**Camera quadcopter for beginners, with live video**

**Who and why**
- A chain of toy and hobby shops sells it, ready to fly, to people buying their first camera drone.
- The chain reopens the price every spring and charges crashed returns to us. Repairs must be cheap and done at home.

**Volume and price**
- 50,000 a year.
- Factory cost under US$32 with pack and camera, without transmitter and monitor.

**Flight**
- 7.4 V; 0.16 h in the air at a mean 53 W.
- Lifts 300 g, hung under its centre in place of the camera, in still air.
- With the camera and 150 g more, full lift is at least 1.2 times the weight.
- Under 400 g ready to fly.
- Fits 500 × 500 × 170 mm, propellers on.

**Camera**
- 720p recording and live pictures for 30 minutes a charge.
- Tilts by hand from level to at least 40° down, and stays there.
- At least 10 mm above flat ground at every tilt.
- No rotor shake in the picture.
- Comes off without opening the body.

**Safety and use**
- Dry weather, short grass.
- Leaning up to 15° into a wall, the craft touches it with something other than a propeller.
- A blocked rotor shuts all four off within a second.
- The pilot can tell front from rear by lights.
- Propellers, and whatever touches walls and ground first, change with one screwdriver, body closed.

**Must work with**
- Our two-cell pack: 34 × 68 × 15 mm, 59 g, 1,200 mAh, 30 A peak, XT30 socket, three-pin balance plug.
- Our 2.4 GHz transmitter and 5.8 GHz monitor; video sender at most 25 mW.

**Our shop**
- Toy and small-appliance maker: sheet metal, moulding, rubber pressing, printing, tool room, assembly lines. Regular suppliers for castings, machined and headed parts, gears, springs, circuit boards, motors, textiles and packaging.

# The design

## What lift and energy the brief asks for

The mass budget is 328 g, but the pieces at the sizes below add up to about 356 g, so I size lift on 356 g. The craft then weighs 3.49 N. With 150 g more it weighs 4.96 N. With 300 g in place of the 25 g camera unit it is 631 g, or 6.19 N. That last case governs: 1.55 N from each rotor.

The pack holds 7.4 × 1.2 = 8.9 Wh. Over 0.16 h that allows 55 W.

## Large, slow propellers

Hover power falls as the propeller grows. I choose 195 mm, on arms of 165 mm. Neighbouring rotors stand 165 × √2 = 233 mm apart, which leaves 38 mm between tips. I expect 1.8 A a motor in hover, so 4 × 1.8 × 7.4 = 53 W. With 135 mm propellers the same lift would take about 53 × 195/135 = 77 W, and the pack would last 0.12 h.

## One gear stage on a cheap motor

Flat out, such a propeller needs about 23.5 mN·m at 5,900 rpm and should give 1.67 N. A 050 brushed motor gives 5.8 mN·m at 27,000 rpm: a quarter of the torque, so it can't drive the propeller directly. A brushless motor could, but each needs a three-phase controller with six transistors, where a brushed one needs a single transistor and a diode. The price aim settles it: brushed motors and one spur stage.

The gears have 13 and 59 teeth, module 0.4. They give 5.8 × 59/13 × 0.9 = 23.7 mN·m. The controller holds each motor to 6 A, which gives about 40 mN·m while a rotor speeds up. That puts 40/(11.8 × 0.9) = 3.8 N on the teeth, over a 4 mm face. The pinion is brass, hobbed from turned blanks, and the gear is moulded in acetal, so the pair runs dry.

## One moulding sets the gear centres

If the motor sat in one shell and the bearings in the other, the mesh would depend on the seam. Instead a nylon carrier holds the motor and two 3 × 6 × 2 mm bearings, 25.5 mm apart between centres. It sets the gear centres at 14.45 mm, 0.05 mm more than the pitch circles ask, to allow for moulding scatter.

The 3 mm steel shaft slides through both bearings. Lift passes from the propeller's cross screw to the shaft, from its head to the gear hub, and from there to the lower inner ring. The rotor has 0.5 mm of end float, so growth of the nylon tower doesn't clamp the bearings.

## Arms that are part of the shell

Separate arm tubes would add four joints and four more pieces. Two ABS shells, parted 90 mm above the floor and lower at the nose, form body, arms and pods together, and eight screws close them from below. The walls are 1 mm to save mass. That is thin for a melt that runs 184 mm from the centre to a pod's end, so a strip 5 mm wide and 0.4 mm thicker runs along each arm's floor, from 42 to 110 mm out.

The pack slides into the belly from the tail, 9 mm behind the centre, which offsets part of the camera's weight ahead. The bay leaves 1.6 mm above it for swelling.

## Guards below the disc

A full ring round each propeller, 8 × 1.7 mm in section, would weigh 682 × 13.6 × 0.0009 = 8.4 g, where an arc of 76° with a thin horn at each end weighs 2.2 g. It would add about 25 g over four rotors and cut the lift margin at 300 g from 8 % to 4 %. I use the arc, in polypropylene, which bends in a crash. A strut props it from below and holds the arm's lamp lens.

The arc lies some 32 mm below the blade tips. Toward a wall square to the craft it stands 13 mm further out than they do, so it touches first up to a lean of atan(13/32) = 22°.

## A camera that hangs by itself

The camera has its own cell, sender and recorder, so only a trigger lead ties it to the craft. It tilts between two ears, with an O-ring on each side for friction, and stops at level and at 45°.

Bolted straight to the belly it would take the full shake of rotors turning at 72 to 98 turns a second. Isolation needs a mount that resonates below 72/√2 = 51 Hz. Four hollow silicone balls should give 37 Hz up and down and 20 Hz sideways.

The hollow, ribbed polypropylene legs put the tilt axis 47.5 mm up. Fully down, the lens barrel is 16 mm off the ground.

## Current and wires

Flat out the motors take 4 × 3.5 = 14 A, and 24 A at the limit. The XT30 plug bears 15 A steady and 30 A peak. One board above the pack, on silicone cushions, carries controller, inertial sensor, 2.4 GHz receiver, motor switches and the main transistor that feeds the motors. Each arm holds a motor pair and a lamp pair. The motor pair crosses over for clockwise rotors. A comb grips the battery leads, so a tug on the plug doesn't reach the solder.

## Tools for 50,000 craft

At this volume every plastic piece is injection moulded, and those on the arms run to 200,000 a year. That asks for draft, even walls and few side pulls. The shafts are cold headed, then knurled, drilled, hardened and ground. Dampers and cushions are pressed in silicone. Motors, bearings, switch, plugs, screws, cells and camera electronics are bought.

## Putting it together, and repairing it

Each drive is built on its carrier and dropped into the lower shell from above. Lamps, switch, door and flight board follow, then the upper shell. Motor covers, struts, guards, propellers, camera mount and legs go on from outside, and the pack goes in last.

A propeller comes off with one cross screw, a leg with two, a guard with three. The camera unit takes two screws and a plug. A worn motor is slower work: its screws lie under the carrier, so the shells must be opened.

## Check against the brief

**Size and mass.** Met: 455 × 455 × 147 mm over guards and cones, within 500 × 500 × 170; 328 g by budget, 356 g by the heavier count, under 400 g.

**Lift.** Four rotors should give 6.7 N. That is 1.35 times the weight with 150 g, and 1.08 times with 300 g. The first meets the 1.2 asked, by calculation. The second isn't shown: 8 % is too little on an estimated thrust. Thrust is to be tested at 7.4 V, and so is the motors' heat, some 3.2² × 0.78 = 8 W each; if either fails, propellers or motors must change. At 300 g there is little left for manoeuvres. Hung at the camera's screws, 27.6 mm ahead, the load would ask 3.4 N of the front pair, which gives 3.3 N. So a cord sling, not in the model yet, is to come in the box: four 60 mm cords run from a ring under the centre to a running loop round the top of each leg, and each pair of rotors then lifts 3.1 N. The cords slope 30° down and pull 2.94/(4 × sin 30°) = 1.5 N each, mostly inward, which keeps the loops up against the shell.

**Flight time.** Missed. The motors' 53.3 W, 1.3 W for lamps and logic and 0.2 W in the main transistor give 8.88/54.8 = 0.162 h. So 0.16 h would take 99 % of the pack and leave no reserve. The controller is to keep 5 % back, 0.44 Wh or 29 s of hover, to land the craft before the pack cuts out: the lamps blink and it sinks by itself, while the pilot still steers. The model's notes on the controller lack this so far. That leaves 8.44/54.8 = 0.154 h, 4 % short. The flight time is to be tested, and with it the pack voltage that starts the landing and the rate of sinking. For 0.16 h with that reserve the pack needs 0.16 × 54.8/0.95 = 9.2 Wh, about 1,250 mAh: will the buyer accept less time, or supply that capacity in the same size? With guard rings, hover would take 53.3 × (381/356)^1.5 = 59 W: 8.88/60.5 = 0.147 h, a miss even before that reserve, so I keep the arcs.

**Camera.** Tilt met, 45° against 40°. Ground clearance met, 16 mm against 10 mm. Running time isn't shown: 0.74 Wh/1.3 W = 34 minutes, but at 1.75 C a cell gives less than its rating, and 30 minutes need 88 % of it. If a test falls short, the cell must grow. 720p and 25 mW are met by the bought modules. Removal met. Holding friction and picture shake are to be tested.

**Walls.** Met, 22° against 15°. The guards cover only the outer side, so fingers can still reach the blades. Closed rings would still leave them open from above and below. Square edges would meet a finger with sharp corners, so the blades' front and rear edges, 0.7 mm thick, are rounded to a half circle. The tips still end in a small flat face with square edges, which must be rounded too. The blades are to be tested for cuts, tips included, and for thrust. A warning, still to be added to the model and pad-printed in white on the canopy beside its spine, will tell people to keep clear and to pull the XT30 plug before reaching in.

**Blocked rotor.** The controller cuts all four after half a second above a cut-off current; to be tested. At 0.78 Ω, 6 A takes 4.7 V: below 63 % throttle a blocked rotor never draws the limit, so the cut-off current follows the throttle, at 5 A times it. A blocked motor draws 7.4/0.78 = 9.5 A times the throttle, up to the limit. A turning one draws 3.5 A flat out, and below that its load falls faster than the throttle. Once started, on the ground too, no motor is driven below 20 %: there the flywheel diode's 0.4 V still leaves a blocked one (0.2 × 7.4 − 0.8 × 0.4)/0.78 = 1.5 A, against a cut-off of 1 A. With the winding at 100 °C, 1.02 Ω, and the pack down to 6.6 V, it draws only 0.98 A, so the cut-off must be set lower at low throttle.

**Lights.** Met: blue in front, red behind.

**Repairs.** Met with one small cross-head driver. The cost of spares, a shell for a broken arm included, has yet to be worked out.

**Grass.** The gears lie inside the pods, but nothing is sealed and each pod floor has six 4.5 mm vents. To be tested.

**Pack and radio.** The pack fits: its bay is 35.5 × 16.6 mm in section. Both links are to be tested.

**Price.** Not costed; all pieces must be priced against the US$32 before release. Brushed motors with one transistor each and the two-piece airframe serve it.

**Weak spot still open.** A leg should yield at about 35 N, a level drop of some 0.3 m. The buyer must say what drop it has to survive, and the leg be thickened to suit.

**Switch.** The slide switch cuts the supply of logic and lamps only, and stops the motors through transistors; pulling the XT30 plug is the one full isolation. A shorted motor transistor would keep its rotor turning, so the switch and the controller can each open a main transistor that feeds all four. At 3 mΩ it loses 7.2² × 0.003 = 0.2 W in hover and 0.6 W flat out. Only if it shorts too does a rotor run on.

## Blades still within reach

Fingers can still reach the blades, and the pack in the model that follows doesn't have the 1,250 mAh that 0.16 h needs. The tests for cuts, of the lift at 300 g, of the cut-off and of the early landing, the costing, and the buyer's answers on flight time and drop height, hold up release.

design.py (build123d, millimetres) builds the pieces and their assembly, and ends with product, the parts list, where each made piece names the folder of its shop programs. Its other words: bodies: what moves as one, the first standing still; joins: how the copies of a body hold; joints: a tree, each at 0 in the pose drawn; after: joints that move first; holds_by: the pair that keeps a setting, or hand, or load; stops: copies that meet at the end of a range; couples: gears, screws, belts and cables; cables: drawn only; order: each copy with the way it comes from, and how far; show: about six seconds of the product at work; limbs: a latch, tab or flap that bends as part of its piece; yearly: how many are made in a year; spec: the ratings, loads, sizes and flows of such a product; drives: what moves each axis; tools: tool points with their payload; balances: it walks, flies, swims or balances. Part 1 of 3:

FILE: design.py
"""FPV: a toy camera quadcopter with four geared brushed motors."""

import math
from bisect import bisect
from functools import cache
from itertools import accumulate

from build123d import *


# The nose points to -y. What belongs to an arm is drawn on an arm that lies along +x, at its height above the floor.
ARM = 165  # centre to rotor axis
ARMS = {"front left": 225, "front right": 315, "rear right": 45, "rear left": 135}
BLADE_ANGLES = {"front left": 36, "front right": -32, "rear right": 140, "rear left": 227}
SEAM = 90  # between the shells
WALL = 1
DRAFT = 0.75
PLAY = 0.1

# Tapping screws in plastic
SCREW_D, PILOT, CLEAR, BOSS, HEAD_ROOM = 1.7, 1.35, 1.9, 3.8, 3.7
SHOULDER_D, SHOULDER_HEAD, SHOULDER_THREAD, SHOULDER_HOLE = 2.5, (4.4, 1.3), 4.2, 2.7  # shoulder screws, which limit how far rubber is squeezed

# Arm sections: distance, half width at the seam, shoulder (half width, z), crown (half width, z), floor (half width, z)
POD_TOP, POD_FLOOR, POD_R = 101.5, 80.3, 19
ARM_ROWS = [
    (21, 20.4, 15, 104, 0.8, 108, 13.5, 80.6),
    (32, 18.3, 13, 103.4, 0.8, 107.2, 12, 80.7),
    (45, 15, 10.5, 102.5, 0.8, 106, 9.5, 81),
    (62, 11.8, 8.3, 101.3, 0.8, 104.3, 7.4, 82.6),
    (80, 10.5, 7.4, 100.5, 0.8, 103.2, 6.8, 84.3),
    (100, 10.2, 7.2, 100.2, 0.8, 102.6, 6.8, 85.4),
    (120, 10.3, 7.4, 100, 1.2, 102.2, 7, 85.3),
    (133, 11.2, 8.7, 99.6, 5.5, POD_TOP, 7.5, 84.2),
    (143, 13.2, 11.2, 99.2, 9, POD_TOP, 9, 82.6),
    (152, 16.2, 14.2, 98.7, 10.8, POD_TOP, 12.3, 81),
    (159, 18.3, 16.3, 98.4, 11.8, POD_TOP, 14.7, POD_FLOOR),
    (ARM, POD_R, 17, 98.3, 12, POD_TOP, 15.4, POD_FLOOR),
]
BILGE = (1.7, 1.7)  # the facet between an arm's floor and its side
POD_VENTS = (6, 8.5, 4.5)  # count, radius, diameter
SHELL_SCREWS, SHELL_SEAT, SHELL_NEST = (50, 86), SEAM - 1.5, 1
SHELL_TABS = (68, 116)
FLOW_LEADER = (42, 110, 5, 0.4)  # a thicker strip in each arm's floor leads the melt to the pod: from, to, width, rise
ARM_GROOVE = (37.5, 0.9, 0.4)  # along the crown, up to the motor cover: start, width, depth
ARM_DIMPLE = (43.5, 8.6, 1.8, 0.3)  # on the front arms: distance, toward the nose, diameter, depth

# Body sections: y, half width, z of the widest line, z of the crown, fullness
NOSE, TAIL = -63.5, 58
HULL_ROWS = [
    (NOSE, 9.3, 78, 82, 2.6),
    (-61, 11, 78.5, 86.6, 2.5),
    (-56, 14, 79, 94, 2.4),
    (-52, 16.2, 80, 99.3, 2.3),
    (-46, 18.2, 82, 105.5, 2.3),
    (-38, 19.8, 84, 111.2, 2.3),
    (-28, 23, 86, 114.5, 2.3),
    (-16, 28, 88, 116.3, 2.35),
    (-3, 32, 89, 117.2, 2.45),
    (11, 33.2, 89, 117, 2.6),
    (25, 31, 89, 116.4, 2.6),
    (40, 26.3, 89, 115, 2.6),
    (TAIL, 22, 89, 112.4, 2.8),
    (70, 20, 89, 110, 2.8),
]
CHIN, CHEEK = 79.6, (20, -44)  # the seam steps down to this z, inside this x and ahead of this y
# Belly sections: y, half widths at the seam, at the ledge and at the keel
LEDGE, KEEL = 80, 76
BELLY_ROWS = [
    (NOSE + 0.4, 9.9, 9.6, 9.2),
    (-56, 14.5, 14.2, 13.8),
    (-52, 16.7, 16.4, 16),
    (-46, 18.4, 18.1, 17.7),
    (-38, 19.7, 19.2, 18.8),
    (-28, 23, 21, 19.9),
    (-16, 28, 24.6, 19.9),
    (-3, 32, 29, 19.9),
    (11, 33.2, 29.6, 19.9),
    (25, 31, 27.5, 19.9),
    (40, 26.3, 23.3, 19.9),
    (TAIL, 22, 20.6, 19.9),
]
FANG_PLAN = [(1.7, -62.4), (9, -62.4), (7.2, -66), (6, -70.4), (1.9, -72)]
FANG_ROOT, FANG_SLOPE, FANG_DEPTH = (-63, 82), 52, 2.8
BROW_PLAN = [(14.6, -37.5), (17.4, -38.5), (19.6, -28), (24.4, -15), (28.6, -3), (27.6, 0.6), (24.6, -3), (19.6, -17), (16.4, -29)]
BROW = 1.5
EYE = [(5.6, -61.6, 83.6), (9.2, -60.6, 83.8), (14.9, -52, 90.4), (15.4, -41.4, 99.4), (12.4, -41, 103.2), (8.8, -52, 95.8)]
EYE_LOOK, EYE_THICK = (0.66, -0.6, 0.45), 1.2
EYE_CREST, EYE_CREST_TOP = [(7.9, -60.2, 85.4), (9, -59.8, 85.6), (12.6, -52.4, 92), (14.2, -42.4, 100.2), (13.2, -42.2, 101.4), (10.9, -52.4, 93.9)], 1.7
EYE_WINDOW = [(9, -57.6), (10.4, -57.2), (13.4, -51), (14.2, -45), (13, -45), (11, -52)]
ROOF_WINDOWS = [[(0, -48), (5.5, -48), (9, -36), (0, -36)], [(0, -25), (13, -25), (19, -4), (0, -4)], [(0, 4), (23, 4), (24.5, 11), (20.5, 30.5), (0, 30.5)], [(0, 41.5), (14, 41.5), (7, 50), (0, 50)]]

# Canopy: half outlines in plan, and how far each layer stands off the body
CANOPY_PLAN = [(0, -62.6), (4.4, -62.6), (8, -52), (11.8, -40), (15.4, -29), (18.8, -17), (23.8, -2.6), (27, 2), (29.6, 11), (26.6, 25), (20.4, 42), (8.8, 55.5), (8.4, 53.5), (7, 55), (6.2, 63.5), (3.5, 66), (0, 66.8)]
DECK_PLAN = [(13.2, 39), (13.2, 2), (16.8, -7.5), (28, 8.6), (36, 9), (36, 70), (0, 70), (0, 39)]
BAND_PLAN = [(0, 38), (12.4, 38), (12.4, 4), (4, -12), (0, -12)]
CANOPY_GAP, CANOPY_TOP, DECK_TOP, BAND_TOP = 0.05, 1.1, 1.9, 1.5
SPINE_ROWS = [(-38, 1.2, 0.3), (-34, 4, 0.9), (-26, 5.6, 1.2), (-10, 6.2, 1.4), (20, 6.3, 1.5), (45, 6.3, 1.7), (69, 6.3, 1.7)]  # y, half width, rise
SCOOP_ROWS = [(26, 5.6, 121.8), (31, 5.6, 121.3), (36, 5.2, 120), (41, 4, 117.6)]  # y, half width, top
SPINE_LENS_PLAN = [(0, -18.6), (1.5, -17.6), (1.8, 16), (2.6, 19.5), (5.4, 21), (5.4, 24), (0, 24)]
SPINE_SLOT, SPINE_LENS_TOP = (1.4, 30), 3
NOSE_RIB, NOSE_STUD = (1.4, -62.2, -35, 0.6), (-55.6, 3.2, 1.1)  # width, from, to, rise; y, diameter, rise
TIP_STUD = (82.2, 2.2, 0.5)  # between the fangs: z, diameter, rise
DECK_DIMPLE = (18, 39, 1.4)
CANOPY_SCREWS = [(0, -30, 109), (-13, 36, 108.6), (13, 36, 108.6)]

# Drive: spur stage
MODULE, PINION_TEETH, GEAR_TEETH, SHIFT = 0.4, 13, 59, 0.3
PINION_BACKLASH, GEAR_BACKLASH, END_FLOAT = 0.05, 0.12, 0.5
MESH_ROOM = 0.05  # the centres stand this much wider, for the moulded carrier's scatter
CENTRES = MODULE * (PINION_TEETH + GEAR_TEETH) / 2 + MESH_ROOM
MOTOR_X = ARM - CENTRES
GEAR_Z, GEAR_FACE, GEAR_WEB, GEAR_RIM = 84.6, 4, 1.2, 19.6
GEAR_HUB, GEAR_HUB_Z, GEAR_HOLES = 6.2, 83.4, (6, 6.6, 4)
PINION_Z, PINION_LENGTH, PINION_BORE, PINION_CHAMFER = 84.2, 4.8, 2, 0.2
SHAFT_D, SHAFT_HEAD, SHAFT_TOP, SHAFT_CHAMFER = 3, (4.6, 1), 131, 0.3
SHAFT_KNURL, SHAFT_SLIP = 3.1, 2.99  # under the gear; above it, where it slides through the bearings
SHAFT_FLAT = (0.45, 5)  # depth and length; it clocks and drives the propeller
THRUST_D = 4.8  # bears on a bearing's inner ring only
BEARING_D, BEARING_W, BEARING_PRESS = 6, 2, 0.09  # MR63
# 050 motor: can across the rounds and the flats
MOTOR_D, MOTOR_FLATS, MOTOR_CAN, MOTOR_CAP, MOTOR_Z = 15.4, 12, 23.5, 2.5, 92
MOTOR_BOSS, MOTOR_SHAFT, MOTOR_SCREWS, MOTOR_TABS = (6.1, 1.4), 2, 5.5, 5
MOTOR_KNURL = 2.02  # over the knurled end of its shaft
MOTOR_TOP = MOTOR_Z + MOTOR_CAN + MOTOR_CAP
MOTOR_BOARD = [(-8.6, 0), (-8.6, 4), (-4, 6.8), (4, 6.8), (5.6, 4), (5.6, 0)]
MOTOR_BOARD_EYE, MOTOR_WIRES, THIN_BOARD, WIRE_HOLE = 4, (-6.9, 1.8), 0.8, 1.0
VOLTS, MOTOR_LIMIT, MOTOR_LEAD = 7.4, 6, 1.5  # the controller's limit in amperes; a lead of 0.5 mm2
# Carrier
CARRIER_Z, TOWER_Z, TOWER_TOP, TOWER_D, TOWER_BORE = 90.5, 89.5, 117, 7.8, 5
SOCKET_TOP, CRADLE_TOP, SPOTFACE = 97.5, 114, 0.3
MOTOR_HOLE = 1.7  # ISO 273 fine for M1.6: these holes set the gears' centres
CARRIER_SCREWS = [(140.4, -5.2), (140.4, 5.2), (179.7, 0)]

# Propeller sections: radius, chord, sweep, z of the middle, pitch angle, thickness
BLADE_ROWS = [
    (4.9, 6.2, 0, 129.3, 33, 2),
    (11, 10, -0.3, 129.6, 31, 1.9),
    (20, 16.5, -0.8, 130, 25, 1.6),
    (32, 21, -1.2, 130.4, 20, 1.4),
    (47, 22.3, -1.2, 131.2, 16, 1.2),
    (63, 20.8, -0.8, 132.6, 13, 1.1),
    (78, 17.8, -0.2, 134.3, 11, 1),
    (90.5, 14.2, 0.4, 136.1, 10, 0.9),
    (95.5, 12, 0.6, 136.8, 9.5, 0.9),
    (97.5, 8.5, 0.7, 137.1, 9, 0.9),
]
CAMBER, BLADE_EDGE = 0.05, 0.7
HUB_D, HUB_Z, HUB_TOP, HUB_POCKET, HUB_FLOOR = 12.4, 126, 132.4, (9.4, 127.6), 1.2
SLEEVE_D, SLEEVE_FLAT, STEM_D, STEM_TOP, CROSS_Z, CROSS_HOLE = 6.6, 2.8, 6, 139, 122, 1.8
CONE = [(6.7, 0), (6.5, 4), (5.6, 8.5), (3.6, 12.8), (0, 14.6)]  # radius, height
CONE_GROOVE = (4.2, 5.5, 5.5)  # cored from below: from, to, depth

# Motor cover
RING_R, RING_TOP, RING_EYE, RING_HOLES = 11.4, 106.5, 6, (7, 8.6, 1.2, 26)
HOOD_TOP, HOOD_LIP, HOOD_FOOT = 121.8, 147.5, 152.5
HOOD_BASE = [(134, 0), (134, 5.6), (146.5, 10.2), (156, 10.2), (156, 0)]
HOOD_ROOF = [(140.6, 0), (140.6, 4.6), (147.6, 8.9), (156, 8.9), (156, 0)]
HOOD_SLOTS = ((-2.6, 0, 2.6), 1.3, 107.5, 116.5)
VISOR = [(HOOD_LIP - 1, 7.2), (151, 7.2), (153.5, 5.5)]  # the roof runs on over the motor
PLINTH, RING_BEVEL = (0.6, 105.4), 0.5  # the step round the hood's foot: width, top
COVER_SCREW, COVER_LUG = (140.6, 10.4), 104.2
COVER_TAIL = (103, 3, 102.7, 103.9)  # start, width, underside, top
POD_WINDOW = [(138.5, 0), (138.5, 4), (146.5, 8.3), (158, 8.3), (ARM, 6), (169, 4.5), (171, 0)]

# Guard
GUARD_FOOT = (14, 49)  # radius and angle round the rotor
GUARD_PAD, GUARD_POST = 101.7, 97.5
GUARD_T, GUARD_TILT, GUARD_SEAT = 1.7, 2, 103.8  # it rises outward; the screws' heads bear at GUARD_SEAT
SPOKE_END, SPOKE_W = (249, 60.5), 4.2
ARC_OUT, ARC_IN, ARC_STEP, ARC_NECK, ARC_TIP = 277.5, 269.5, (252.5, 69), (247.5, 69), (215.5, 87)
ARC_KNEE, ARC_HORN = (246, 63.5), [(233, 79.8), (231.5, 77.3)]
SPIKE = [(104.6, 267.7, 276.8, 3.1), (106.1, 267.7, 276.8, 3.1), (130, 274.6, 276.4, 2)]  # z, from, to, half width
SPIKE_GROOVE = (275, 0.7)  # back, half width
TIP_SCREW = (269.8, 106.6)  # distance, z of the seat

# Strut: side view of its underside and of its rim; sections: distance, (z, half width) low and high
STRUT_START, STRUT_SHOULDER, STRUT_WALL = 96, 147, 1
STRUT_UNDER = [
    [(STRUT_START, 83.8), (104, 78.2), (116, 72.2), (128, 67.8), (138, 66.2)],
    [(138, 66.2), (140.5, 66.6), (143, 67.7)],
    [(143, 67.7), (151, 67), (157.5, 64.3), (161, 59.5), (163, 54), (166.5, 50.8)],
    [(166.5, 50.8), (190, 52.8), (211, 57.6), (229, 64.6), (245, 74.8), (258, 86.6), (267.5, 97), (273.6, 104.6)],
]
STRUT_RIM = [
    [(STRUT_SHOULDER + 0.6, 75.5), (152, 72), (161, 70.3), (166.5, 66.5), (171, 60.3), (178, 57.3)],
    [(178, 57.3), (195, 58.4), (215, 63.4), (233, 71.8), (248, 82.6), (260.5, 95.4), (268, 104.6)],
]
STRUT_ROWS = [(93, 74, 1.8, 88, 3.2), (102, 70, 2.3, 88, 6), (112, 66, 2.8, 88, 7.8), (124, 62, 3, 88, 8.6), (136, 60, 3.2, 88, 8.2), (147, 55, 3.2, 88, 5.9), (158, 48, 3.2, 88, 4.5), (172, 46, 3.2, 88, 4.2), (200, 48, 2.9, 88, 3.7), (240, 60, 2.5, 100, 3.2), (279, 80, 2, 112, 2.6)]
STRUT_SCREWS = [(102.5, 84.7), (141.5, 82)]  # distance, z of the seat
STRUT_SLOTS = [(196, 5), (204, 5), (222, 4.5), (229.5, 4.5), (253, 3.5), (259, 3.5)]  # middle, length
STRUT_RIBS = (184, 213, 241)
LENS_SIDE = [(106.6, 86), (116, 77), (128.6, 70.8), (137.6, 85.4)]
LENS_RIBS, LENS_RIB = [((126, 74.3), (133.6, 83.9)), ((123.2, 75.1), (130.8, 84.2))], (2, 0.25)  # from, to; width, rise

# Leg sections: distance from the centre, half width, z of the rim, z of the back
LEG_ANGLE, LEG_SEAT, LEG_FOOT = 34, 79.5, 88
LEG_HOLLOW, LEG_WALL, LEG_RIBS = 47.5, 0.52, (52, 58, 65, 72, 79)  # the wall is a share of the half width
TENON, TENON_HALF, TENON_TOP = (28.2, 46.5), 3.1, 83.5  # in a socket of the shell
LEG_SCREWS, LEG_HEADS = (30.6, 42.5), 78.3
LEG_ANGLES = [180 + LEG_ANGLE, -LEG_ANGLE, LEG_ANGLE, 180 - LEG_ANGLE]
LEG_ROWS = [(27, 3.6, 76.6, 83), (37, 4, 76.2, 83.8), (46, 4.2, 72.2, 82.4), (55, 4.1, 63, 76.6), (64, 3.7, 50, 65.2), (73.5, 3.1, 34.2, 48.4), (83, 2.5, 17, 29.6), (92.4, 2, -0.4, 8.4), (97.5, 1.8, -9, -3)]

# Battery, bay and door
BATTERY, BATTERY_Y, BAY, BAY_TOP = (34, 68, 15), 9, 17.9, 88
BATTERY_END = BATTERY_Y + BATTERY[1] / 2
BAY_HEADROOM = 1.6  # a pouch swells by a tenth
BAY_STRAPS = [(-2.5, -0.5, 3.5, 1.2), (31, 33.5, 40.5, 3)]  # front edge, start and end of the ramp, its rise
BAY_TONGUE = (15, 6)  # tip and width; from the rear strap it takes up the headroom, and gives as the pack swells
BAY_FLARE = (41, 48, 1.5)  # the side ribs open out: from, to, by
DOOR_Y, DOOR_Z, DOOR_HALF, DOOR_T, DOOR_PEG, DOOR_ARCH = 54.3, 99.3, 17.7, 1.2, 1.8, 100.8
DOOR_POST_Y, DOOR_POST = 52.2, (DOOR_HALF + 0.4, DOOR_HALF + 1.5)
# The door's two latch fingers, from its pivot; each lets go at about 3 N, and the slot stops it at 1 % of strain
FINGER_T, FINGER_SLOT, FINGER_ROOT, FINGER_DEPTH, LATCH_BEND = 1.7, 1.9, -2.2, (5.4, 4.4), 5.3  # depth at the root and at the barb
DOOR_RIB, DOOR_FILLET, ROOT_TOP = 1.1, 0.5, 1.6  # the door's ribs and their fillet; the fingers' roots stand this far above the pivot
BARB, BARB_Y, BARB_Z = 1.05, -2.45, (-17.6, -15.6)
TAB_Y, TAB_Z, TAB_LIP = (3.55, 6), (-21.2, -18.4), 2.5  # the lip still laps the tail when the tab is pinched
XT30, XT30_NOSE, XT30_PITCH = (20, 5.2, 10.2), (5, 3.6, 8.6), 5  # the mated pair, on edge behind the pack
BALANCE_PLUG, BALANCE_X, BALANCE_PITCH = (9.8, 4.1, 7.5), -1, 2.5  # JST XHP-3
PULL_TAB = (14, 0.3, 14)  # width, thickness, height
BATTERY_LEAD, LEAD_GRIP, COMB_X, COMB_Z = 2.3, 0.2, 1.8, 104.5  # 1.5 mm2, pressed into a comb on the rear strap

# Boards
BOARD, BOARD_CORNER, BOARD_Z, BOARD_T = (50, 50), 30, 96.5, 1.2  # the corners are cut off square to the arms
BOARD_POSTS = [(x, y) for x in (-21.2, 21.2) for y in (-10, 10)]
CUSHION_D, CUSHION_NECK, CUSHION_FLANGE, CUSHION_SQUEEZE = 6, 3.7, 1.9, 0.2
BOARD_SHOULDER = round(BOARD_T + 2 * (CUSHION_FLANGE - CUSHION_SQUEEZE), 1)
CUSHION_SEAT = BOARD_Z - CUSHION_FLANGE + CUSHION_SQUEEZE
MOTOR_SOCKET_X = 22.1  # its back; it opens along the arm
LAMP_SOCKETS = {"front left": (-7.5, -21, 0), "front right": (7.5, -21, 0), "rear right": (9.5, 21.5, 180), "rear left": (-9.5, 21.5, 180), "nose": (0, -21, 180), "switch": (21, 0, 90), "camera": (-21, 0, 90)}
BATTERY_PADS, AERIAL_PAD = [(-2.8, 21.5), (2.8, 21.5)], (-15.5, -5)
NANO, PICO = (5.9, 8.5, 4.6, 2.5), (4.3, 3.2, 4.2, 1.25)  # Molex Nano-Fit and PicoBlade headers: width, depth, height, pitch
NANO_PLUG = (2, 17)  # from the header's back
LAMP_BOARD, LAMP_HOLE, LAMP_WIRES, LAMP_X, LAMP_Z, LAMP_DRILL = (22, 8), 8, (-8.8, 1.3), 119, 91, 2.2
LAMP_WINDOW, NOSE_LAMP = (117.5, 9, 5), (-45, 82.2)
SWITCH_AT, SWITCH_Z, SWITCH_SCREWS, SWITCH_TRAVEL = (25.7, 0), 86.4, 7.5, 3
SWITCH_BODY, SWITCH_FLANGE, SWITCH_KNOB = (5.6, 10.6, 5), 0.5, (3, 8)  # SS12F15G8
CAMERA_SOCKET_AT = (-23.8, 0)

# Camera mount
DAMPERS = [(x, y) for x in (-15, 15) for y in (-36, -12)]
PLATE_T, UPPER_PLATE, LOWER_PLATE, PLATE_EYE = 1.5, 71, 60.7, 10
PLATE_WINDOWS = [(-29, 7), (-16, 5)]  # y, length
DAMPER_BALL, DAMPER_NECK, DAMPER_LIP, DAMPER_COLLAR = (9.8, 6), 5.6, (7.6, 1.7), 0.7
DAMPER_WALL, DAMPER_BORE = 0.6, 4.2  # in silicone of 30 Shore A the camera bounces at 37 Hz and sways at 20, under the rotors' 70 to 100
MOUNT_SCREWS, MOUNT_REST = [(-17, -27.6), (17, -27.6)], -12  # beside the camera, so that it comes off with its mount
BUMP_STOP = (17, -34.5, 1.8)  # width, y, gap
TILT_Y, TILT_Z, EAR_W, EAR_T, EAR_LEAD = -22, 47.5, 10, 1.75, 0.8
TILT_RANGE = 45
LEVEL_STOPS = (8, -35.5, 2.4)  # x, y, diameter
FRICTION_RING, FRICTION_GAP = (5, 1.5), 1.15  # an O-ring, squeezed by 23 %
RING_GROOVE = (5.1, 8.8, 10.6, 0.85)  # spigot, inside and outside of the rim, their height
PIVOT_SHOULDER = round(FRICTION_GAP + EAR_T, 1)
# Camera, from its tilt axis
CASE_HALF, CASE_FRONT, CASE_BACK, CASE_LOW, CASE_HIGH, CASE_BEVEL = 12, -27, 11, -9, 7.5, 1.6
BEZEL, BARREL_D, BARREL_END, LENS_D, LENS_Z = (9, 1.5), 12.6, -36, 7.4, -2.4
CASE_SCREWS = [(-23.7, 4.2), (7.7, 4.2)]
CARD, USB, BUTTON = (-15, 11, 1), (-16.8, 7.5, 2.6), (-10.2, 1.8, 1.8)  # y, length, height, on the recorder: microSD, micro-USB, power
CAMERA_LEADS = [(1.4, 1.4), (-0.45, 0.8)]  # z and diameter of trigger lead and aerial
RECORDER, SENDER, CAMERA_CELL = (-22, -3, 0.4), (-8.4, 4.6, 2.6), (-18.3, 8.7, -7.75)  # from, to, z
CELL_SECTION, SHELF = (20, 5), (-2.15, -1.15)  # the cell lies in a room of its own, under a shelf
VENT, ROOF_VENTS, FLOOR_VENTS = (6, 1.3), (-19, -15.5, -12, -8.5, -5, -1.5, 2), (-24, -21, -14, -7, 0)  # half length, width; y


def slope(angle):
    return math.tan(math.radians(angle))


def polar(radius, angle, x=0):
    return x + radius * math.cos(math.radians(angle)), radius * math.sin(math.radians(angle))


def between(rows, x):
    """The row at x, on curves that pass through the given rows and never overshoot them."""
    rates = [[(v - u) / (b[0] - a[0]) for u, v in zip(a, b)] for a, b in zip(rows, rows[1:])]
    slopes = [rates[0], *([2 * p * q / (p + q) if p * q > 0 else 0 for p, q in zip(a, b)] for a, b in zip(rates, rates[1:])), rates[-1]]
    k = min(max(bisect([r[0] for r in rows], x) - 1, 0), len(rows) - 2)
    h = rows[k + 1][0] - rows[k][0]
    t = (x - rows[k][0]) / h
    return [(1 + 2 * t) * (1 - t) ** 2 * a + t * (1 - t) ** 2 * h * p + t * t * (3 - 2 * t) * b + t * t * (t - 1) * h * q for a, b, p, q in zip(rows[k], rows[k + 1], slopes[k], slopes[k + 1])]


def even(rows, count, start=None, end=None):
    """Rows at even steps along the surface: a loft through uneven sections bulges."""
    start, end = rows[0][0] if start is None else start, rows[-1][0] if end is None else end
    fine = [between(rows, start + (end - start) * k / 200) for k in range(201)]
    run = [0, *accumulate(math.hypot(b[0] - a[0], max(abs(v - u) for u, v in zip(a[1:], b[1:]))) for a, b in zip(fine, fine[1:]))]
    return [between(rows, between([(s, r[0]) for s, r in zip(run, fine)], run[-1] * k / (count - 1))[1]) for k in range(count)]


def steep(rows, x, column):
    """How much a wall's thickness grows, measured across, where that column slopes."""
    return math.hypot(1, (between(rows, x + 0.5)[column] - between(rows, x - 0.5)[column]))


def inset(points, depth):
    """An open line moved to its right by depth."""
    ways = [Vector(b[1] - a[1], a[0] - b[0]).normalized() for a, b in zip(points, points[1:])]
    moves = [ways[0], *((a + b) / (1 + a.dot(b)) for a, b in zip(ways, ways[1:])), ways[-1]]
    return [(p[0] + depth * m.X, p[1] + depth * m.Y) for p, m in zip(points, moves)]


def both(half, axis=0):
    """A symmetric outline from its half; axis is the coordinate that changes sign."""
    flip = lambda p: (-p[0], p[1]) if axis == 0 else (p[0], -p[1])
    half = [p for p, a, b in zip(half, [None, *half], [*half[1:], None]) if abs(p[axis]) > 1e-9 or abs(p[1 - axis] - (a or b)[1 - axis]) > 1e-9]
    return half + [flip(p) for p in half[::-1] if abs(p[axis]) > 1e-9]


def ring(points, z=0, plane=Plane.XY):
    return Wire.make_polygon([plane.from_local_coords((*p, z)) for p in points])


def prism(points, z0, z1, plane=Plane.XY):
    return Solid.extrude(Face(ring(points, z0, plane)), plane.z_dir * (z1 - z0))


def block(x0, x1, y0, y1, z0, z1):
    return Solid.make_box(abs(x1 - x0), abs(y1 - y0), abs(z1 - z0), Plane((min(x0, x1), min(y0, y1), min(z0, z1))))


def rib(x0, x1, y0, y1, tip, root, plane=Plane.XY):
    """A drafted block, with these sizes at its tip."""
    (x0, x1), (y0, y1) = sorted((x0, x1)), sorted((y0, y1))
    corners = lambda g: [(x0 - g, y0 - g), (x1 + g, y0 - g), (x1 + g, y1 + g), (x0 - g, y1 + g)]
    return Solid.make_loft([ring(corners(0), tip, plane), ring(corners(abs(root - tip) * slope(DRAFT)), root, plane)], ruled=True)


def post(x, y, d, tip, root, plane=Plane.XY):
    """A drafted boss or core pin, d across at its tip."""
    way = plane.z_dir * math.copysign(1, root - tip)
    return Solid.make_cone(d / 2, d / 2 + abs(root - tip) * slope(DRAFT), abs(root - tip), Plane(plane.from_local_coords((x, y, tip)), z_dir=way))


def pin(x, y, d, z0, z1, plane=Plane.XY):
    return Solid.make_cylinder(d / 2, abs(z1 - z0), Plane(plane.from_local_coords((x, y, min(z0, z1))), z_dir=plane.z_dir))


def turned(profile, x=0, y=0):
    """A body of revolution about an upright axis, from (radius, z) corners."""
    return Solid.revolve(Face(ring([(x + r, z) for r, z in profile], -y, Plane.XZ)), 360, Axis((x, y, 0), (0, 0, 1)))


def pilot(x, y, mouth, floor, plane=Plane.XY):
    """The hole that a tapping screw bites into, with its lead-in and draft."""
    way, depth = math.copysign(1, floor - mouth), abs(floor - mouth)
    taper = depth * slope(0.6)
    r = PILOT / 2
    profile = [(0, mouth - way), (r + 0.2, mouth - way), (r + 0.2, mouth), (r + taper / 4, mouth + 0.3 * way), (r - 3 * taper / 4, floor), (0, floor)]
    return turned(profile, x, y).moved(plane.location)


def arch(x, half, base, mid, top, fullness, plane=Plane.YZ):
    """A section at x: a superellipse from mid to top, on drafted flanks that stand on base."""
    lean = slope(2 * DRAFT)
    turns = [k * math.pi / 400 for k in range(401)]
    rise = [abs(math.sin(t)) ** (2 / fullness) * (top - mid) if 0 < k < 400 else 0 for k, t in enumerate(turns)]
    fine = [Vector((half - lean * r) * math.copysign(abs(math.cos(t)) ** (2 / fullness), math.cos(t)), mid + r, x) for t, r in zip(turns, rise)]
    feet = [Vector(side * (half + lean * (mid - base)), base, x) for side in (1, -1)]
    fine = [feet[0], *fine, feet[1]] if mid > base else fine
    run = [0, *accumulate((b - a).length for a, b in zip(fine, fine[1:]))]
    spots = [(bisect(run, s := run[-1] * k / 16) - 1, s) for k in range(1, 16)]
    points = [fine[0], *(fine[i] + (fine[i + 1] - fine[i]) * ((s - run[i]) / (run[i + 1] - run[i])) for i, s in spots), fine[-1]]
    ways = [Vector(-lean, way, 0).normalized() * (run[-1] / 16) for way in (1, -1)]
    curve = Edge.make_spline(points, ways, parameters=list(range(17)), scale=False)
    return Wire([curve, Edge.make_line(feet[1], feet[0])]).moved(plane.location)


ALONG_Y = Plane((0, 0, 0), x_dir=(-1, 0, 0), z_dir=(0, 1, 0))  # sections across the body: local y is up, local z is the craft's y


def round_the_arms(*shapes):
    return [shape.rotate(Axis.Z, angle) for angle in ARMS.values() for shape in shapes]


def left_and_right(*shapes):
    return [*shapes, *(shape.mirror(Plane.YZ) for shape in shapes)]


@cache
def arm_body(side, depth=0):
    """An arm with its pod, above (1) or below (-1) the seam and reaching a little past it, depth under the skin."""

    def half_section(row):
        _, half, shoulder, shoulder_z, crown, crown_z, floor, floor_z = row
        corners = [(0, crown_z), (crown, crown_z), (shoulder, shoulder_z)] if side > 0 else [(0, floor_z), (floor, floor_z), (floor + BILGE[0], floor_z + BILGE[1])]
        line = inset([*corners, (half, SEAM)], side * depth)
        (v0, z0), (v1, z1) = line[-2:]
        past = SEAM - side * (1 + depth)
        return [*line[:-1], (v1 + (v1 - v0) * (past - z1) / (z1 - z0), past)]

    rows = even(ARM_ROWS, 25)
    trunk = Solid.make_loft([ring(both(half_section(r)), r[0], Plane.YZ) for r in rows])
    end = half_section(ARM_ROWS[-1])
    profile = Face(ring([(-v, z) for v, z in end] + [(0, end[-1][1])], ARM, Plane.YZ))
    return trunk.fuse(Solid.revolve(profile, 180, Axis((ARM, 0, 0), (0, 0, 1))))


def arm_floor(x):
    return between(ARM_ROWS, x)[7]


def arm_crown(x):
    return between(ARM_ROWS, x)[5]


@cache
def hull(out=0):
    """The body's dome, grown by out."""
    start = NOSE - out * (1 if out < 0 else 0.3)
    rows = even(HULL_ROWS, 24, start, HULL_ROWS[-1][0] + 0.3 * out)
    return Solid.make_loft([arch(y, half + out * steep(HULL_ROWS, y, 1), KEEL - 2 + 0.3 * out, mid, top + out * steep(HULL_ROWS, y, 3), n, ALONG_Y) for y, half, mid, top, n in rows])


def hull_crown(y, out=0):
    return between(HULL_ROWS, y)[3] + out * steep(HULL_ROWS, y, 3)


@cache
def dome(depth=0):
    """The body's dome between nose and tail, depth under the skin."""
    tail = [(-80, 60), (TAIL - depth + 30 * slope(2 * DRAFT), 60), (TAIL - depth - 40 * slope(2 * DRAFT), 130), (-80, 130)]
    return hull(-depth) & prism(tail, -50, 50, Plane.YZ)


@cache
def belly(depth=0):
    """The body below the seam: a ledge and a keel for the battery."""

    def half_section(y, half, ledge, keel):
        across = depth * steep(BELLY_ROWS, y, 1)
        return [(keel - 0.8 - across, KEEL + depth), (keel - across, LEDGE + depth), (ledge - across, LEDGE + depth), (half + (half - ledge) * 0.1 - across, SEAM + 1 + 0.2 * depth)]

    rows = even(BELLY_ROWS, 20, BELLY_ROWS[0][0] + depth, TAIL + 1 - 0.3 * depth)
    tail = [(-80, 60), (TAIL - depth - 30 * slope(2 * DRAFT), 60), (TAIL - depth + 10 * slope(2 * DRAFT), 100), (-80, 100)]
    return Solid.make_loft([ring(both(half_section(*r)), r[0], ALONG_Y) for r in rows]) & prism(tail, -50, 50, Plane.YZ)


def below_seam(lift=0):
    """All that lies under the seam, which is level along the arms and steps down to the chin."""
    x, y = CHEEK
    step = [ring([(-x - g, -260), (x + g, -260), (x + g, y + 4 * g), (-x - g, y + 4 * g)], z + lift) for g, z in ((-0.15, CHIN), (0.2, SEAM + 1))]
    return block(-250, 250, -250, 250, 0, SEAM + lift) - Solid.make_loft(step, ruled=True)


@cache
def upper_form(depth=0):
    return dome(depth).fuse(*round_the_arms(arm_body(1, depth)))


@cache
def lower_form(depth=0):
    return belly(depth).fuse(*round_the_arms(arm_body(-1, depth)))


def guard_feet():
    return [polar(GUARD_FOOT[0], side * GUARD_FOOT[1], ARM) for side in (-1, 1)]


def door_stop():
    """The angle at which the open door meets the top of its arch."""
    reach, rise = TAIL - (DOOR_ARCH - SEAM) * slope(2 * DRAFT) - DOOR_Y, DOOR_ARCH - DOOR_Z
    return 90 + math.degrees(math.atan2(rise, reach) - math.asin(DOOR_T / 2 / math.hypot(rise, reach)))


def bay_roof():
    return KEEL + WALL + BATTERY[2] + BAY_HEADROOM


def strap_line(strap, lift=0):
    """The underside of a strap of the battery bay, as (y, z): a chamfer in front, a ramp behind.."""
    front, foot, end, rise = strap
    roof = bay_roof() + lift
    return [(front, roof + (0 if lift else 0.3)), (front + 0.6, roof), (foot, roof), (end, roof + rise)]


def tongue_line():
    """The underside of the bay's tongue, as (y, z).."""
    tip, root, low = BAY_TONGUE[0], BAY_STRAPS[1][0], bay_roof() - BAY_HEADROOM + PLAY
    return [(tip, low + 0.3), (tip + 1, low), (root, bay_roof()), (root + 1.5, bay_roof())]


def strap_windows():
    """The floor is open under each strap, and under the tongue.."""
    line, half = tongue_line(), BAY_TONGUE[1] / 2 + 0.4
    (tip, z), (root, top) = line[0], line[-1]
    windows = [prism([(tip - 2, KEEL - 2), (tip - 2, z), *line, (root, KEEL - 2)], -10, 10, Plane.YZ) & rib(-half, half, tip - 0.4, root, top + 0.1, KEEL - 1)]
    for strap in BAY_STRAPS:
        line = strap_line(strap)
        (front, _), (end, top) = line[0], line[-1]
        under = prism([(front - 3, KEEL - 2), (front - 3, line[0][1]), *line, (end + 2, top), (end + 2, KEEL - 2)], -30, 30, Plane.YZ)
        plan = lambda g: both([(BAY - 0.5 + g, front - 2 - g), (BAY + g, front - 0.4 - g), (BAY + g, end + 0.4 + g)])
        windows.append(under & Solid.make_loft([ring(plan(0), top + 0.1), ring(plan(0.25), KEEL - 1)], ruled=True))
    return windows


def leg_sockets(grow=0):
    """The pockets that take the legs' tenons.."""
    play = PLAY + grow
    pocket = rib(TENON[0] - play, TENON[1] + play, -TENON_HALF - play, TENON_HALF + play, TENON_TOP + grow, KEEL)
    return [pocket.rotate(Axis.Z, angle) for angle in LEG_ANGLES]


def along_arm(height, start, end, low, high, half):
    """A strip that follows an arm's crown or floor, from low to high above it."""
    line = lambda lift: [(x, height(x) + lift) for x in (start + (end - start) * k / 8 for k in range(9))]
    return side_view(line(low), line(high)[::-1], half=half)


def post_cores(grow=0):
    """The board's posts are cored out from below.."""
    return [post(x, y, 2.1 + 2 * grow, CUSHION_SEAT - 6.7 + grow, LEDGE - 1) for x, y in BOARD_POSTS]


def make_lower_shell():
    floor, ledge = KEEL + WALL, LEDGE + WALL
    tube = HEAD_ROOM + 2.3
    front, back = BATTERY_Y - BATTERY[1] / 2 - 0.3, TAIL - WALL - 0.3
    with BuildPart() as shell:
        add(lower_form())
        add([rib(TENON[0] - 1.2, TENON[1] + 1.2, -TENON_HALF - 1.2, TENON_HALF + 1.2, LEG_SEAT, SEAM - 1.5).rotate(Axis.Z, angle) for angle in LEG_ANGLES])
        add(lower_form(WALL), mode=Mode.SUBTRACT)
        add(below_seam(), mode=Mode.INTERSECT)
        # Each arm: screw tubes, strut seats, lamp and carrier bosses, tabs that line up the seam
        bosses = [post(x, 0, tube, SEAM + SHELL_NEST, arm_floor(x) + 0.6) for x in SHELL_SCREWS]
        bosses += [post(x, 0, BOSS, seat + 5.6, seat) for x, seat in STRUT_SCREWS]
        bosses += [post(x, y, BOSS, CARRIER_Z, arm_floor(min(x, ARM)) + 0.6) for x, y in CARRIER_SCREWS]
        bosses += [post(LAMP_X + LAMP_HOLE, 0, BOSS, LAMP_Z, arm_floor(LAMP_X + LAMP_HOLE) + 0.6)]
        bosses += [rib(LAMP_X - 6.9, LAMP_X - 6, -3, 3, LAMP_Z, arm_floor(LAMP_X - 7) + 0.5)]
        bosses += [rib(CARRIER_SCREWS[2][0], ARM + POD_R, -1.6, 1.6, SEAM - 0.5, POD_FLOOR + 0.3) & arm_body(-1, WALL / 2)]
        # Until its propeller is on, a rotor shaft rests on a pip, just under its end float
        bosses += [post(ARM, 0, SHAFT_D, GEAR_HUB_Z - SHAFT_HEAD[1] - END_FLOAT - 0.15, POD_FLOOR + 0.5)]
        start, end, width, rise = FLOW_LEADER
        bosses += [along_arm(arm_floor, start, end, 0.7 * WALL, WALL + rise, width / 2)]
        for x in SHELL_TABS:
            inner = between(ARM_ROWS, x)[1] - WALL - 0.7
            for side in (-1, 1):
                bosses += [rib(x - 0.45, x + 0.45, side * (inner - 1.5), side * (inner + 3), SEAM - 0.2, POD_FLOOR) & arm_body(-1, WALL / 2)]
                bosses += [block(x - 0.4, x + 0.4, side * (inner - 1.4), side * inner, SEAM - 0.5, SEAM + 1.5)]
        # The legs' sockets, with a boss over each screw
        seats = [rib(TENON[0] - 1.07, TENON[1] + 1.07, -TENON_HALF - 1.07, TENON_HALF + 1.07, TENON_TOP + WALL, LEG_SEAT + 0.2), *(post(x, 0, BOSS, SEAM - 0.1, TENON_TOP + 0.5) for x in LEG_SCREWS)]
        # Battery bay with its stop and the posts that the door hangs in and latches behind; board posts; bosses for camera mount and nose lamp
        start, end, flare = BAY_FLARE
        guide = lambda g: [(BAY - g, front - 1.1 - g), (BAY + 1.1 + g, front - 1.1 - g), (BAY + 1.1 + g, start), (BAY + 1.1 + flare + g, end + g), (BAY + flare - g, end + g), (BAY - g, start)]
        bay = [Solid.make_loft([ring(guide(0), BAY_TOP), ring(guide(0.15), floor - 0.4)], ruled=True) & belly(WALL / 2), rib(0, BAY + 0.5, front - 1.1, front - 0.2, BAY_TOP - 3, floor - 0.5)]
        bay += [rib(*DOOR_POST, DOOR_POST_Y, back, DOOR_ARCH - 0.3, floor - 0.4) - block(DOOR_POST[1] - 0.2, 30, 0, TAIL, KEEL, floor + 1.5)]
        straps = [prism([*strap_line(strap, WALL + 0.05), (strap[2] + 0.15, BAY_TOP - 1), (strap[0] - 0.15, BAY_TOP - 1)], -30, 30, Plane.YZ) & rib(-BAY - 1, BAY + 1, -50, 50, BOARD_Z + 2, BAY_TOP - 1) for strap in BAY_STRAPS]
        # A comb on the rear strap grips the battery's leads
        slot, (y0, y1, *_) = (BATTERY_LEAD - LEAD_GRIP) / 2, BAY_STRAPS[1]
        straps += [rib(x0, x1, y0 + 0.3, y1 - 0.1, COMB_Z + 1.5, bay_roof() + 0.5) for x0, x1 in ((slot - COMB_X, COMB_X - slot), (COMB_X + slot, COMB_X + slot + 1), (-COMB_X - slot - 1, -COMB_X - slot))]
        posts = [post(x, y, SHOULDER_HEAD[0], CUSHION_SEAT, LEDGE + 0.5) for x, y in BOARD_POSTS]
        posts += [post(SWITCH_AT[0], SWITCH_AT[1] + side * SWITCH_SCREWS, BOSS - 0.2, SWITCH_Z, LEDGE + 0.5) for side in (-1, 1)]
        posts += [post(x, y, BOSS, KEEL + 6, KEEL + 0.5) for x, y in MOUNT_SCREWS]
        posts += [post(0, NOSE_LAMP[0] - LAMP_HOLE, BOSS, NOSE_LAMP[1], KEEL + 0.5), rib(-3, 3, NOSE_LAMP[0] + 6, NOSE_LAMP[0] + 6.9, NOSE_LAMP[1], KEEL + 0.5)]
        add([*round_the_arms(*bosses), *(seat.rotate(Axis.Z, angle) for angle in LEG_ANGLES for seat in seats)])
        add(left_and_right(*bay))
        add([*posts, *straps])
        add([*strap_windows(), *leg_sockets(), *post_cores()], mode=Mode.SUBTRACT)
        # The floor is bevelled where the pack slides off each window
        add([prism([(y - 2, floor - 0.55), (y - 4.2, floor + 0.05), (y - 2, floor + 0.05)], 0.3 - BAY, BAY - 0.3, Plane.YZ) for y, *_ in BAY_STRAPS], mode=Mode.SUBTRACT)
        line, half = tongue_line(), BAY_TONGUE[1] / 2
        add(prism([*line, *((y, z + WALL) for y, z in line[::-1])], -half, half, Plane.YZ))
        # Holes
        holes = [turned([(0, 70), (HEAD_ROOM / 2 + 0.25, 70), (HEAD_ROOM / 2, SHELL_SEAT), (CLEAR / 2, SHELL_SEAT), (CLEAR / 2, SEAM), (BOSS / 2 + PLAY, SEAM), (BOSS / 2 + 2 * PLAY, SEAM + 2), (0, SEAM + 2)], x) for x in SHELL_SCREWS]
        holes += [pilot(x, 0, seat, seat + 4.7) for x, seat in STRUT_SCREWS]
        holes += [pilot(x, y, CARRIER_Z, CARRIER_Z - 5.6) for x, y in CARRIER_SCREWS]
        holes += [pilot(LAMP_X + LAMP_HOLE, 0, LAMP_Z, LAMP_Z - 4.8)]
        holes += [block(LAMP_WINDOW[0] - LAMP_WINDOW[1] / 2, LAMP_WINDOW[0] + LAMP_WINDOW[1] / 2, -LAMP_WINDOW[2] / 2, LAMP_WINDOW[2] / 2, LEDGE, LAMP_Z)]
        holes += [pin(*polar(POD_VENTS[1], 360 / POD_VENTS[0] * (k + 0.5), ARM), POD_VENTS[2], KEEL, POD_FLOOR + 2) for k in range(POD_VENTS[0])]
        sockets = [pilot(x, 0, TENON_TOP, TENON_TOP + 5.45) for x in LEG_SCREWS]
        add([*round_the_arms(*holes), *(hole.rotate(Axis.Z, angle) for angle in LEG_ANGLES for hole in sockets)], mode=Mode.SUBTRACT)
        holes = [pilot(x, y, CUSHION_SEAT, CUSHION_SEAT - 5.5) for x, y in BOARD_POSTS]
        holes += [pilot(SWITCH_AT[0], SWITCH_AT[1] + side * SWITCH_SCREWS, SWITCH_Z, SWITCH_Z - 5.2) for side in (-1, 1)]
        holes += [pilot(x, y, KEEL, KEEL + 5) for x, y in MOUNT_SCREWS]
        holes += [pilot(0, NOSE_LAMP[0] - LAMP_HOLE, NOSE_LAMP[1], NOSE_LAMP[1] - 4.8)]
        # Doorway, slots for the door's pegs, windows for the switch and the camera's socket
        holes += [rib(-BAY - 0.05, BAY + 0.05, TAIL - 1.5, TAIL + 2, floor + 0.05, SEAM + 0.5)]
        holes += [block(-BAY - 3, BAY + 3, DOOR_Y - DOOR_PEG / 2 - PLAY, DOOR_Y + DOOR_PEG / 2 + PLAY, DOOR_Z - DOOR_PEG / 2 - PLAY, DOOR_ARCH)]
        windows = [(SWITCH_AT, SWITCH_KNOB[0] + 0.6, SWITCH_KNOB[0] + SWITCH_TRAVEL + 0.8), (CAMERA_SOCKET_AT, PICO[1] + 0.06, PICO[0] + 0.06)]
        holes += [block(x - wide / 2, x + wide / 2, y - long / 2, y + long / 2, KEEL, ledge + 2) for (x, y), wide, long in windows]
        add(holes, mode=Mode.SUBTRACT)
    return shell.part


def fang_line(y):
    """The height of a fang's upper face."""
    return FANG_ROOT[1] + (y - FANG_ROOT[0]) * slope(FANG_SLOPE)


def make_upper_shell():
    with BuildPart() as shell:
        add(upper_form())
        add(left_and_right(hull(BROW) & prism(BROW_PLAN, SEAM + 6, 130)))
        add(upper_form(WALL), mode=Mode.SUBTRACT)
        add(below_seam(), mode=Mode.SUBTRACT)
        # Fangs
        side = [(y, fang_line(y) - drop) for y, drop in ((-75, 0), (-60, 0), (-60, FANG_DEPTH), (-75, FANG_DEPTH))]
        add(left_and_right(prism(side, 0, 12, Plane.YZ) & prism(FANG_PLAN, 60, SEAM)))
        z, d, rise = TIP_STUD
        add(Solid.make_sphere(d / 2, Plane((0, NOSE + d / 2 - rise + 0.1, z - 0.3))) & block(-d, d, NOSE - d, NOSE + 0.7, CHIN, SEAM))
        # Each arm: bosses for the shell screws and the motor cover, pads for the guard
        inside = arm_body(1, WALL / 2)
        bosses = [post(x, 0, BOSS, SEAM, arm_crown(x)) & inside for x in SHELL_SCREWS]
        start, width, depth = ARM_GROOVE
        bosses += [along_arm(arm_crown, start - 0.5, COVER_TAIL[0] + 1, -WALL - depth, -0.75 * WALL, width / 2 + WALL)]  # keeps the wall under the groove
        for side in (-1, 1):
            x, y = COVER_SCREW[0], side * COVER_SCREW[1]
            bosses += [post(x, y, BOSS - 0.2, POD_TOP, SEAM + 0.3) - inside, post(x, y, BOSS - 0.3, POD_TOP - 7.4, POD_TOP) & arm_body(1, WALL / 4)]
        pad = [(RING_R + 0.2, -2.8), (GUARD_FOOT[0] + 2.85, -2.8), (GUARD_FOOT[0] + 2.85, 2.8), (RING_R + 0.2, 2.8)]
        bosses += [Solid.make_loft([ring(pad, GUARD_POST), ring([(r - 0.02 * (r - GUARD_FOOT[0]), 0.97 * v) for r, v in pad], GUARD_PAD)], ruled=True).rotate(Axis.Z, side * GUARD_FOOT[1]).translate((ARM, 0, 0)) for side in (-1, 1)]
        # Cups for the canopy's bosses and keepers over the door's pegs
        cups = [post(x, y, BOSS + 2.4, z - 1.2, 125) & hull(-WALL / 2) for x, y, z in CANOPY_SCREWS]
        keeper = rib(*DOOR_POST, DOOR_Y - 2, TAIL, DOOR_ARCH - 0.2, 115) & dome(WALL / 2)
        add([*round_the_arms(*bosses), *cups, *left_and_right(keeper)])
        # Holes and windows
        holes = [pilot(x, 0, SEAM, SEAM + 7.3) for x in SHELL_SCREWS]
        holes += [pilot(COVER_SCREW[0], side * COVER_SCREW[1], POD_TOP, POD_TOP - 6) for side in (-1, 1)]
        holes += [pin(x, y, CLEAR, GUARD_POST - 1, GUARD_PAD + 1) for x, y in guard_feet()]
        holes += [prism(both(POD_WINDOW, 1), SOCKET_TOP, RING_TOP), along_arm(arm_crown, start, COVER_TAIL[0], -depth, 1, width / 2)]
        windows = [prism(both(outline), 98, 130) for outline in ROOF_WINDOWS] + left_and_right(prism(EYE_WINDOW, CHIN + 2, 110))
        windows += [turned([(0, z - 2), (CLEAR / 2, z - 2), (CLEAR / 2, z), (BOSS / 2 + 0.15, z), (BOSS / 2 + 0.4, 125), (0, 125)], x, y) for x, y, z in CANOPY_SCREWS]
        x, y, d, depth = ARM_DIMPLE
        windows += left_and_right((pin(x, y, d, SEAM + 10, 130) - arm_body(1, depth)).rotate(Axis.Z, ARMS["front left"]))
        windows += [rib(-BAY - 0.05, BAY + 0.05, TAIL - 2, TAIL + 2, DOOR_ARCH, SEAM - 1)]
        add([*round_the_arms(*holes), *windows], mode=Mode.SUBTRACT)
    return shell.part


def spine():
    rows = even(SPINE_ROWS, 16)
    return Solid.make_loft([arch(y, half, (low := hull_crown(y) + 0.45 - 0.004 * half ** 2), low, hull_crown(y, CANOPY_TOP) + rise, 2.6, ALONG_Y) for y, half, rise in rows])


def scoop(depth=0):
    rows = even(SCOOP_ROWS, 6, SCOOP_ROWS[0][0] - 1.3 * depth, SCOOP_ROWS[-1][0] - 5 * depth)
    return Solid.make_loft([arch(y, half - depth, (low := hull_crown(y) + 0.8 - 2.5 * depth), low, top - depth, 2.2, ALONG_Y) for y, half, top in rows])


def make_canopy():
    with BuildPart() as canopy:
        add(hull(CANOPY_TOP) & block(-40, 40, -70, 68, CHIN, 130))
        add(hull(BAND_TOP) & prism(both(BAND_PLAN), 105, 130))
        add(hull(DECK_TOP) & prism(both(DECK_PLAN[-1:] + DECK_PLAN[:-1]), 100, 130))
        add(spine())
        add(scoop())
        # The rib down the nose, with its stud
        add(hull(CANOPY_TOP + NOSE_RIB[3]) & block(-NOSE_RIB[0] / 2, NOSE_RIB[0] / 2, NOSE_RIB[1], NOSE_RIB[2], CHIN + 1, 130))
        add(hull(CANOPY_TOP + NOSE_STUD[2]) & pin(0, NOSE_STUD[0], NOSE_STUD[1], CHIN + 1, 130))
        add(prism(both(CANOPY_PLAN), CHIN + 3, 130), mode=Mode.INTERSECT)
        add(hull(CANOPY_GAP), mode=Mode.SUBTRACT)
        # Screw bosses
        add([post(x, y, BOSS, z, 125) & hull(CANOPY_TOP / 2) for x, y, z in CANOPY_SCREWS])
        add([pilot(x, y, z, z + 4.3) for x, y, z in CANOPY_SCREWS], mode=Mode.SUBTRACT)
        # The scoop's mouth, the lens's pocket with its light slot, two dimples
        add(scoop(1), mode=Mode.SUBTRACT)
        add(prism(both(inset(SPINE_LENS_PLAN, PLAY)[1:-1]), 112, 130) - hull(CANOPY_TOP - 0.05), mode=Mode.SUBTRACT)
        add(block(-SPINE_SLOT[0] / 2, SPINE_SLOT[0] / 2, -SPINE_SLOT[1] / 2, SPINE_SLOT[1] / 2, 112, 130), mode=Mode.SUBTRACT)
        add(left_and_right(pin(*DECK_DIMPLE, 110, 130) - hull(DECK_TOP - 0.6)), mode=Mode.SUBTRACT)
    return canopy.part


def make_spine_lens():
    with BuildPart() as lens:
        with BuildSketch(Plane.XY.offset(110)):
            Polygon(*both(SPINE_LENS_PLAN[1:-1]), align=None)
        extrude(amount=20)
        add(hull(SPINE_LENS_TOP), mode=Mode.INTERSECT)
        add(hull(CANOPY_TOP), mode=Mode.SUBTRACT)
    return lens.part


def eye_plane(side):
    """Where an eye lies: its own z looks out of the cheek."""
    flip = lambda p: (side * p[0], p[1], p[2])
    return Plane(flip(EYE[2]), x_dir=Vector(0, 0, side).cross(Vector(flip(EYE_LOOK))), z_dir=flip(EYE_LOOK))


def eye_outline(corners=EYE):
    return [tuple(eye_plane(1).to_local_coords(Vector(p)))[:2] for p in corners]

def eye_form():
    """A lens that lies on the cheek, with a raised crest along its middle."""
    plane = eye_plane(1)
    lens, crest = (hull(top) & prism(eye_outline(corners), -8, 8, plane) for top, corners in ((EYE_THICK, EYE), (EYE_CREST_TOP, EYE_CREST)))
    return (lens + crest - hull(CANOPY_GAP)).moved(plane.location.inverse())


def make_right_eye():
    with BuildPart() as eye:
        add(eye_form())
    return eye.part


def make_left_eye():
    with BuildPart() as eye:
        add(eye_form())
        mirror(about=Plane.XZ, mode=Mode.REPLACE)
    return eye.part


def pull_tab_y():
    """The pack's pull tab runs under the plug and stands up behind it."""
    return BATTERY_END + XT30[1] + 0.4


def make_battery_door():
    """Hangs on two pegs at its origin. Two fingers lock square behind the door posts, and let go when their tabs are pinched.."""
    low, skin, inner = KEEL + WALL + 0.4 - DOOR_Z, DOOR_T / 2, DOOR_HALF - FINGER_T
    plate, (deep, barbed), crotch = inner - FINGER_SLOT, FINGER_DEPTH, FINGER_ROOT - FINGER_SLOT / 2
    with BuildPart() as door:
        with BuildSketch(Plane.XZ):
            with Locations((0, low / 2)):
                Rectangle(2 * plate, -low)
            with Locations((0, -8)), GridLocations(3.8, 0, 7, 1):
                SlotOverall(8, 1.4, rotation=90, mode=Mode.SUBTRACT)
        extrude(amount=skin, both=True)
        # A rib across keeps plug and pack forward; one up each edge takes their push to the fingers' roots
        middle, reach, edge = KEEL + WALL + XT30[2] / 2 - DOOR_Z, DOOR_Y - pull_tab_y() - PULL_TAB[1] - 0.3, plate - 0.1
        add(rib(-edge, edge, middle - DOOR_RIB / 2, middle + DOOR_RIB / 2, reach, 0, Plane.XZ))
        add(left_and_right(rib(edge - DOOR_RIB, edge, middle - DOOR_RIB / 2, FINGER_ROOT, reach, 0, Plane.XZ)))
        feet = [(0, -skin, middle + side * DOOR_RIB / 2) for side in (-1, 1)] + [(side * (edge - DOOR_RIB), -skin, middle / 2) for side in (-1, 1)]
        fillet([door.edges().sort_by_distance(foot)[0] for foot in feet], DOOR_FILLET)
        Cylinder(DOOR_PEG / 2, 2 * DOOR_POST[1], rotation=(0, 90, 0))
        # Each finger: a rail, drafted both ways from the plate, with its barb and tab, on a stiff root; the tab stops the door when it is shut
        drafted = [(inner + 0.05, -deep), (DOOR_HALF - 0.05, -deep), (DOOR_HALF, 0), (DOOR_HALF - 0.06, TAB_Y[1]), (inner + 0.06, TAB_Y[1]), (inner, 0)]
        side = [(skin, 0), (0, 0), (-deep, -0.07), (-deep, crotch), (-barbed, BARB_Z[1] + 1), (-barbed, BARB_Z[0]), (-skin, TAB_Z[0]), (TAB_Y[1], TAB_Z[0] + 0.1), (TAB_Y[1], TAB_Z[1] - 0.1), (skin, TAB_Z[1])]
        root = rib(plate - 1.6, inner + 0.5, crotch + 0.07, ROOT_TOP, deep, 0, Plane.XZ).fuse(block(0, inner + 0.5, -1.8, skin, FINGER_ROOT, 0), block(plate - 1, inner + 0.5, 0, skin, crotch, 0))
        finger = [prism(side, 0, 30, Plane.YZ) & prism(drafted, low, 1), root - pin(plate + FINGER_SLOT / 2, crotch, FINGER_SLOT, -2, deep + 1, Plane.XZ)]
        finger += [pin(0, 0, DOOR_PEG + 1.2, plate, DOOR_POST[0] - 0.15, Plane.YZ)]
        finger += [prism([(inner + 0.3, -barbed), (DOOR_HALF - 0.05, -barbed), (DOOR_HALF + BARB, BARB_Y - 0.3), (DOOR_HALF + BARB, BARB_Y), (inner + 0.3, BARB_Y)], *BARB_Z)]
        finger += [block(inner + 0.3, DOOR_HALF + TAB_LIP, *TAB_Y, TAB_Z[0] + 0.1, TAB_Z[1] - 0.1)]
        add(left_and_right(*finger))
    return door.part


def involute_wheel(teeth, shift, backlash):
    """The outline of a spur wheel, with a tooth on +x."""
    pitch, angle = MODULE * teeth / 2, math.radians(20)
    base, root, tip = pitch * math.cos(angle), pitch + MODULE * (shift - 1.25), pitch + MODULE * (shift + 1)
    involute = lambda r: math.tan(a := math.acos(min(base / r, 1))) - a
    half = lambda r: math.degrees((MODULE * (math.pi / 2 + 2 * shift * math.tan(angle)) - backlash) / 2 / pitch + involute(pitch) - involute(r))
    start = max(base, root)
    flank = [start, (start + tip) / 2, tip]
    edges = []
    for k in range(teeth):
        at = lambda r, side, k=k: polar(r, 360 * k / teeth + side * half(r))
        edges += [Edge.make_three_point_arc(*(at(r, side) for r in flank)) for side in (-1, 1)]
        edges += [Edge.make_line(at(root, side), at(start, side)) for side in (-1, 1) if start > root]
        edges += [Edge.make_three_point_arc(at(tip, -1), at(tip, 0), at(tip, 1)), Edge.make_three_point_arc(at(root, 1), polar(root, 360 * (k + 0.5) / teeth), at(root, -1, k + 1))]
    return Face(Wire(edges))


def make_pinion():
    with BuildPart() as pinion:
        extrude(involute_wheel(PINION_TEETH, SHIFT, PINION_BACKLASH), PINION_LENGTH, dir=(0, 0, 1))
        r = PINION_BORE / 2
        add(turned([(0, 0), (r, 0), (r, PINION_LENGTH - PINION_CHAMFER), (r + PINION_CHAMFER, PINION_LENGTH), (0, PINION_LENGTH)]), mode=Mode.SUBTRACT)
    return pinion.part
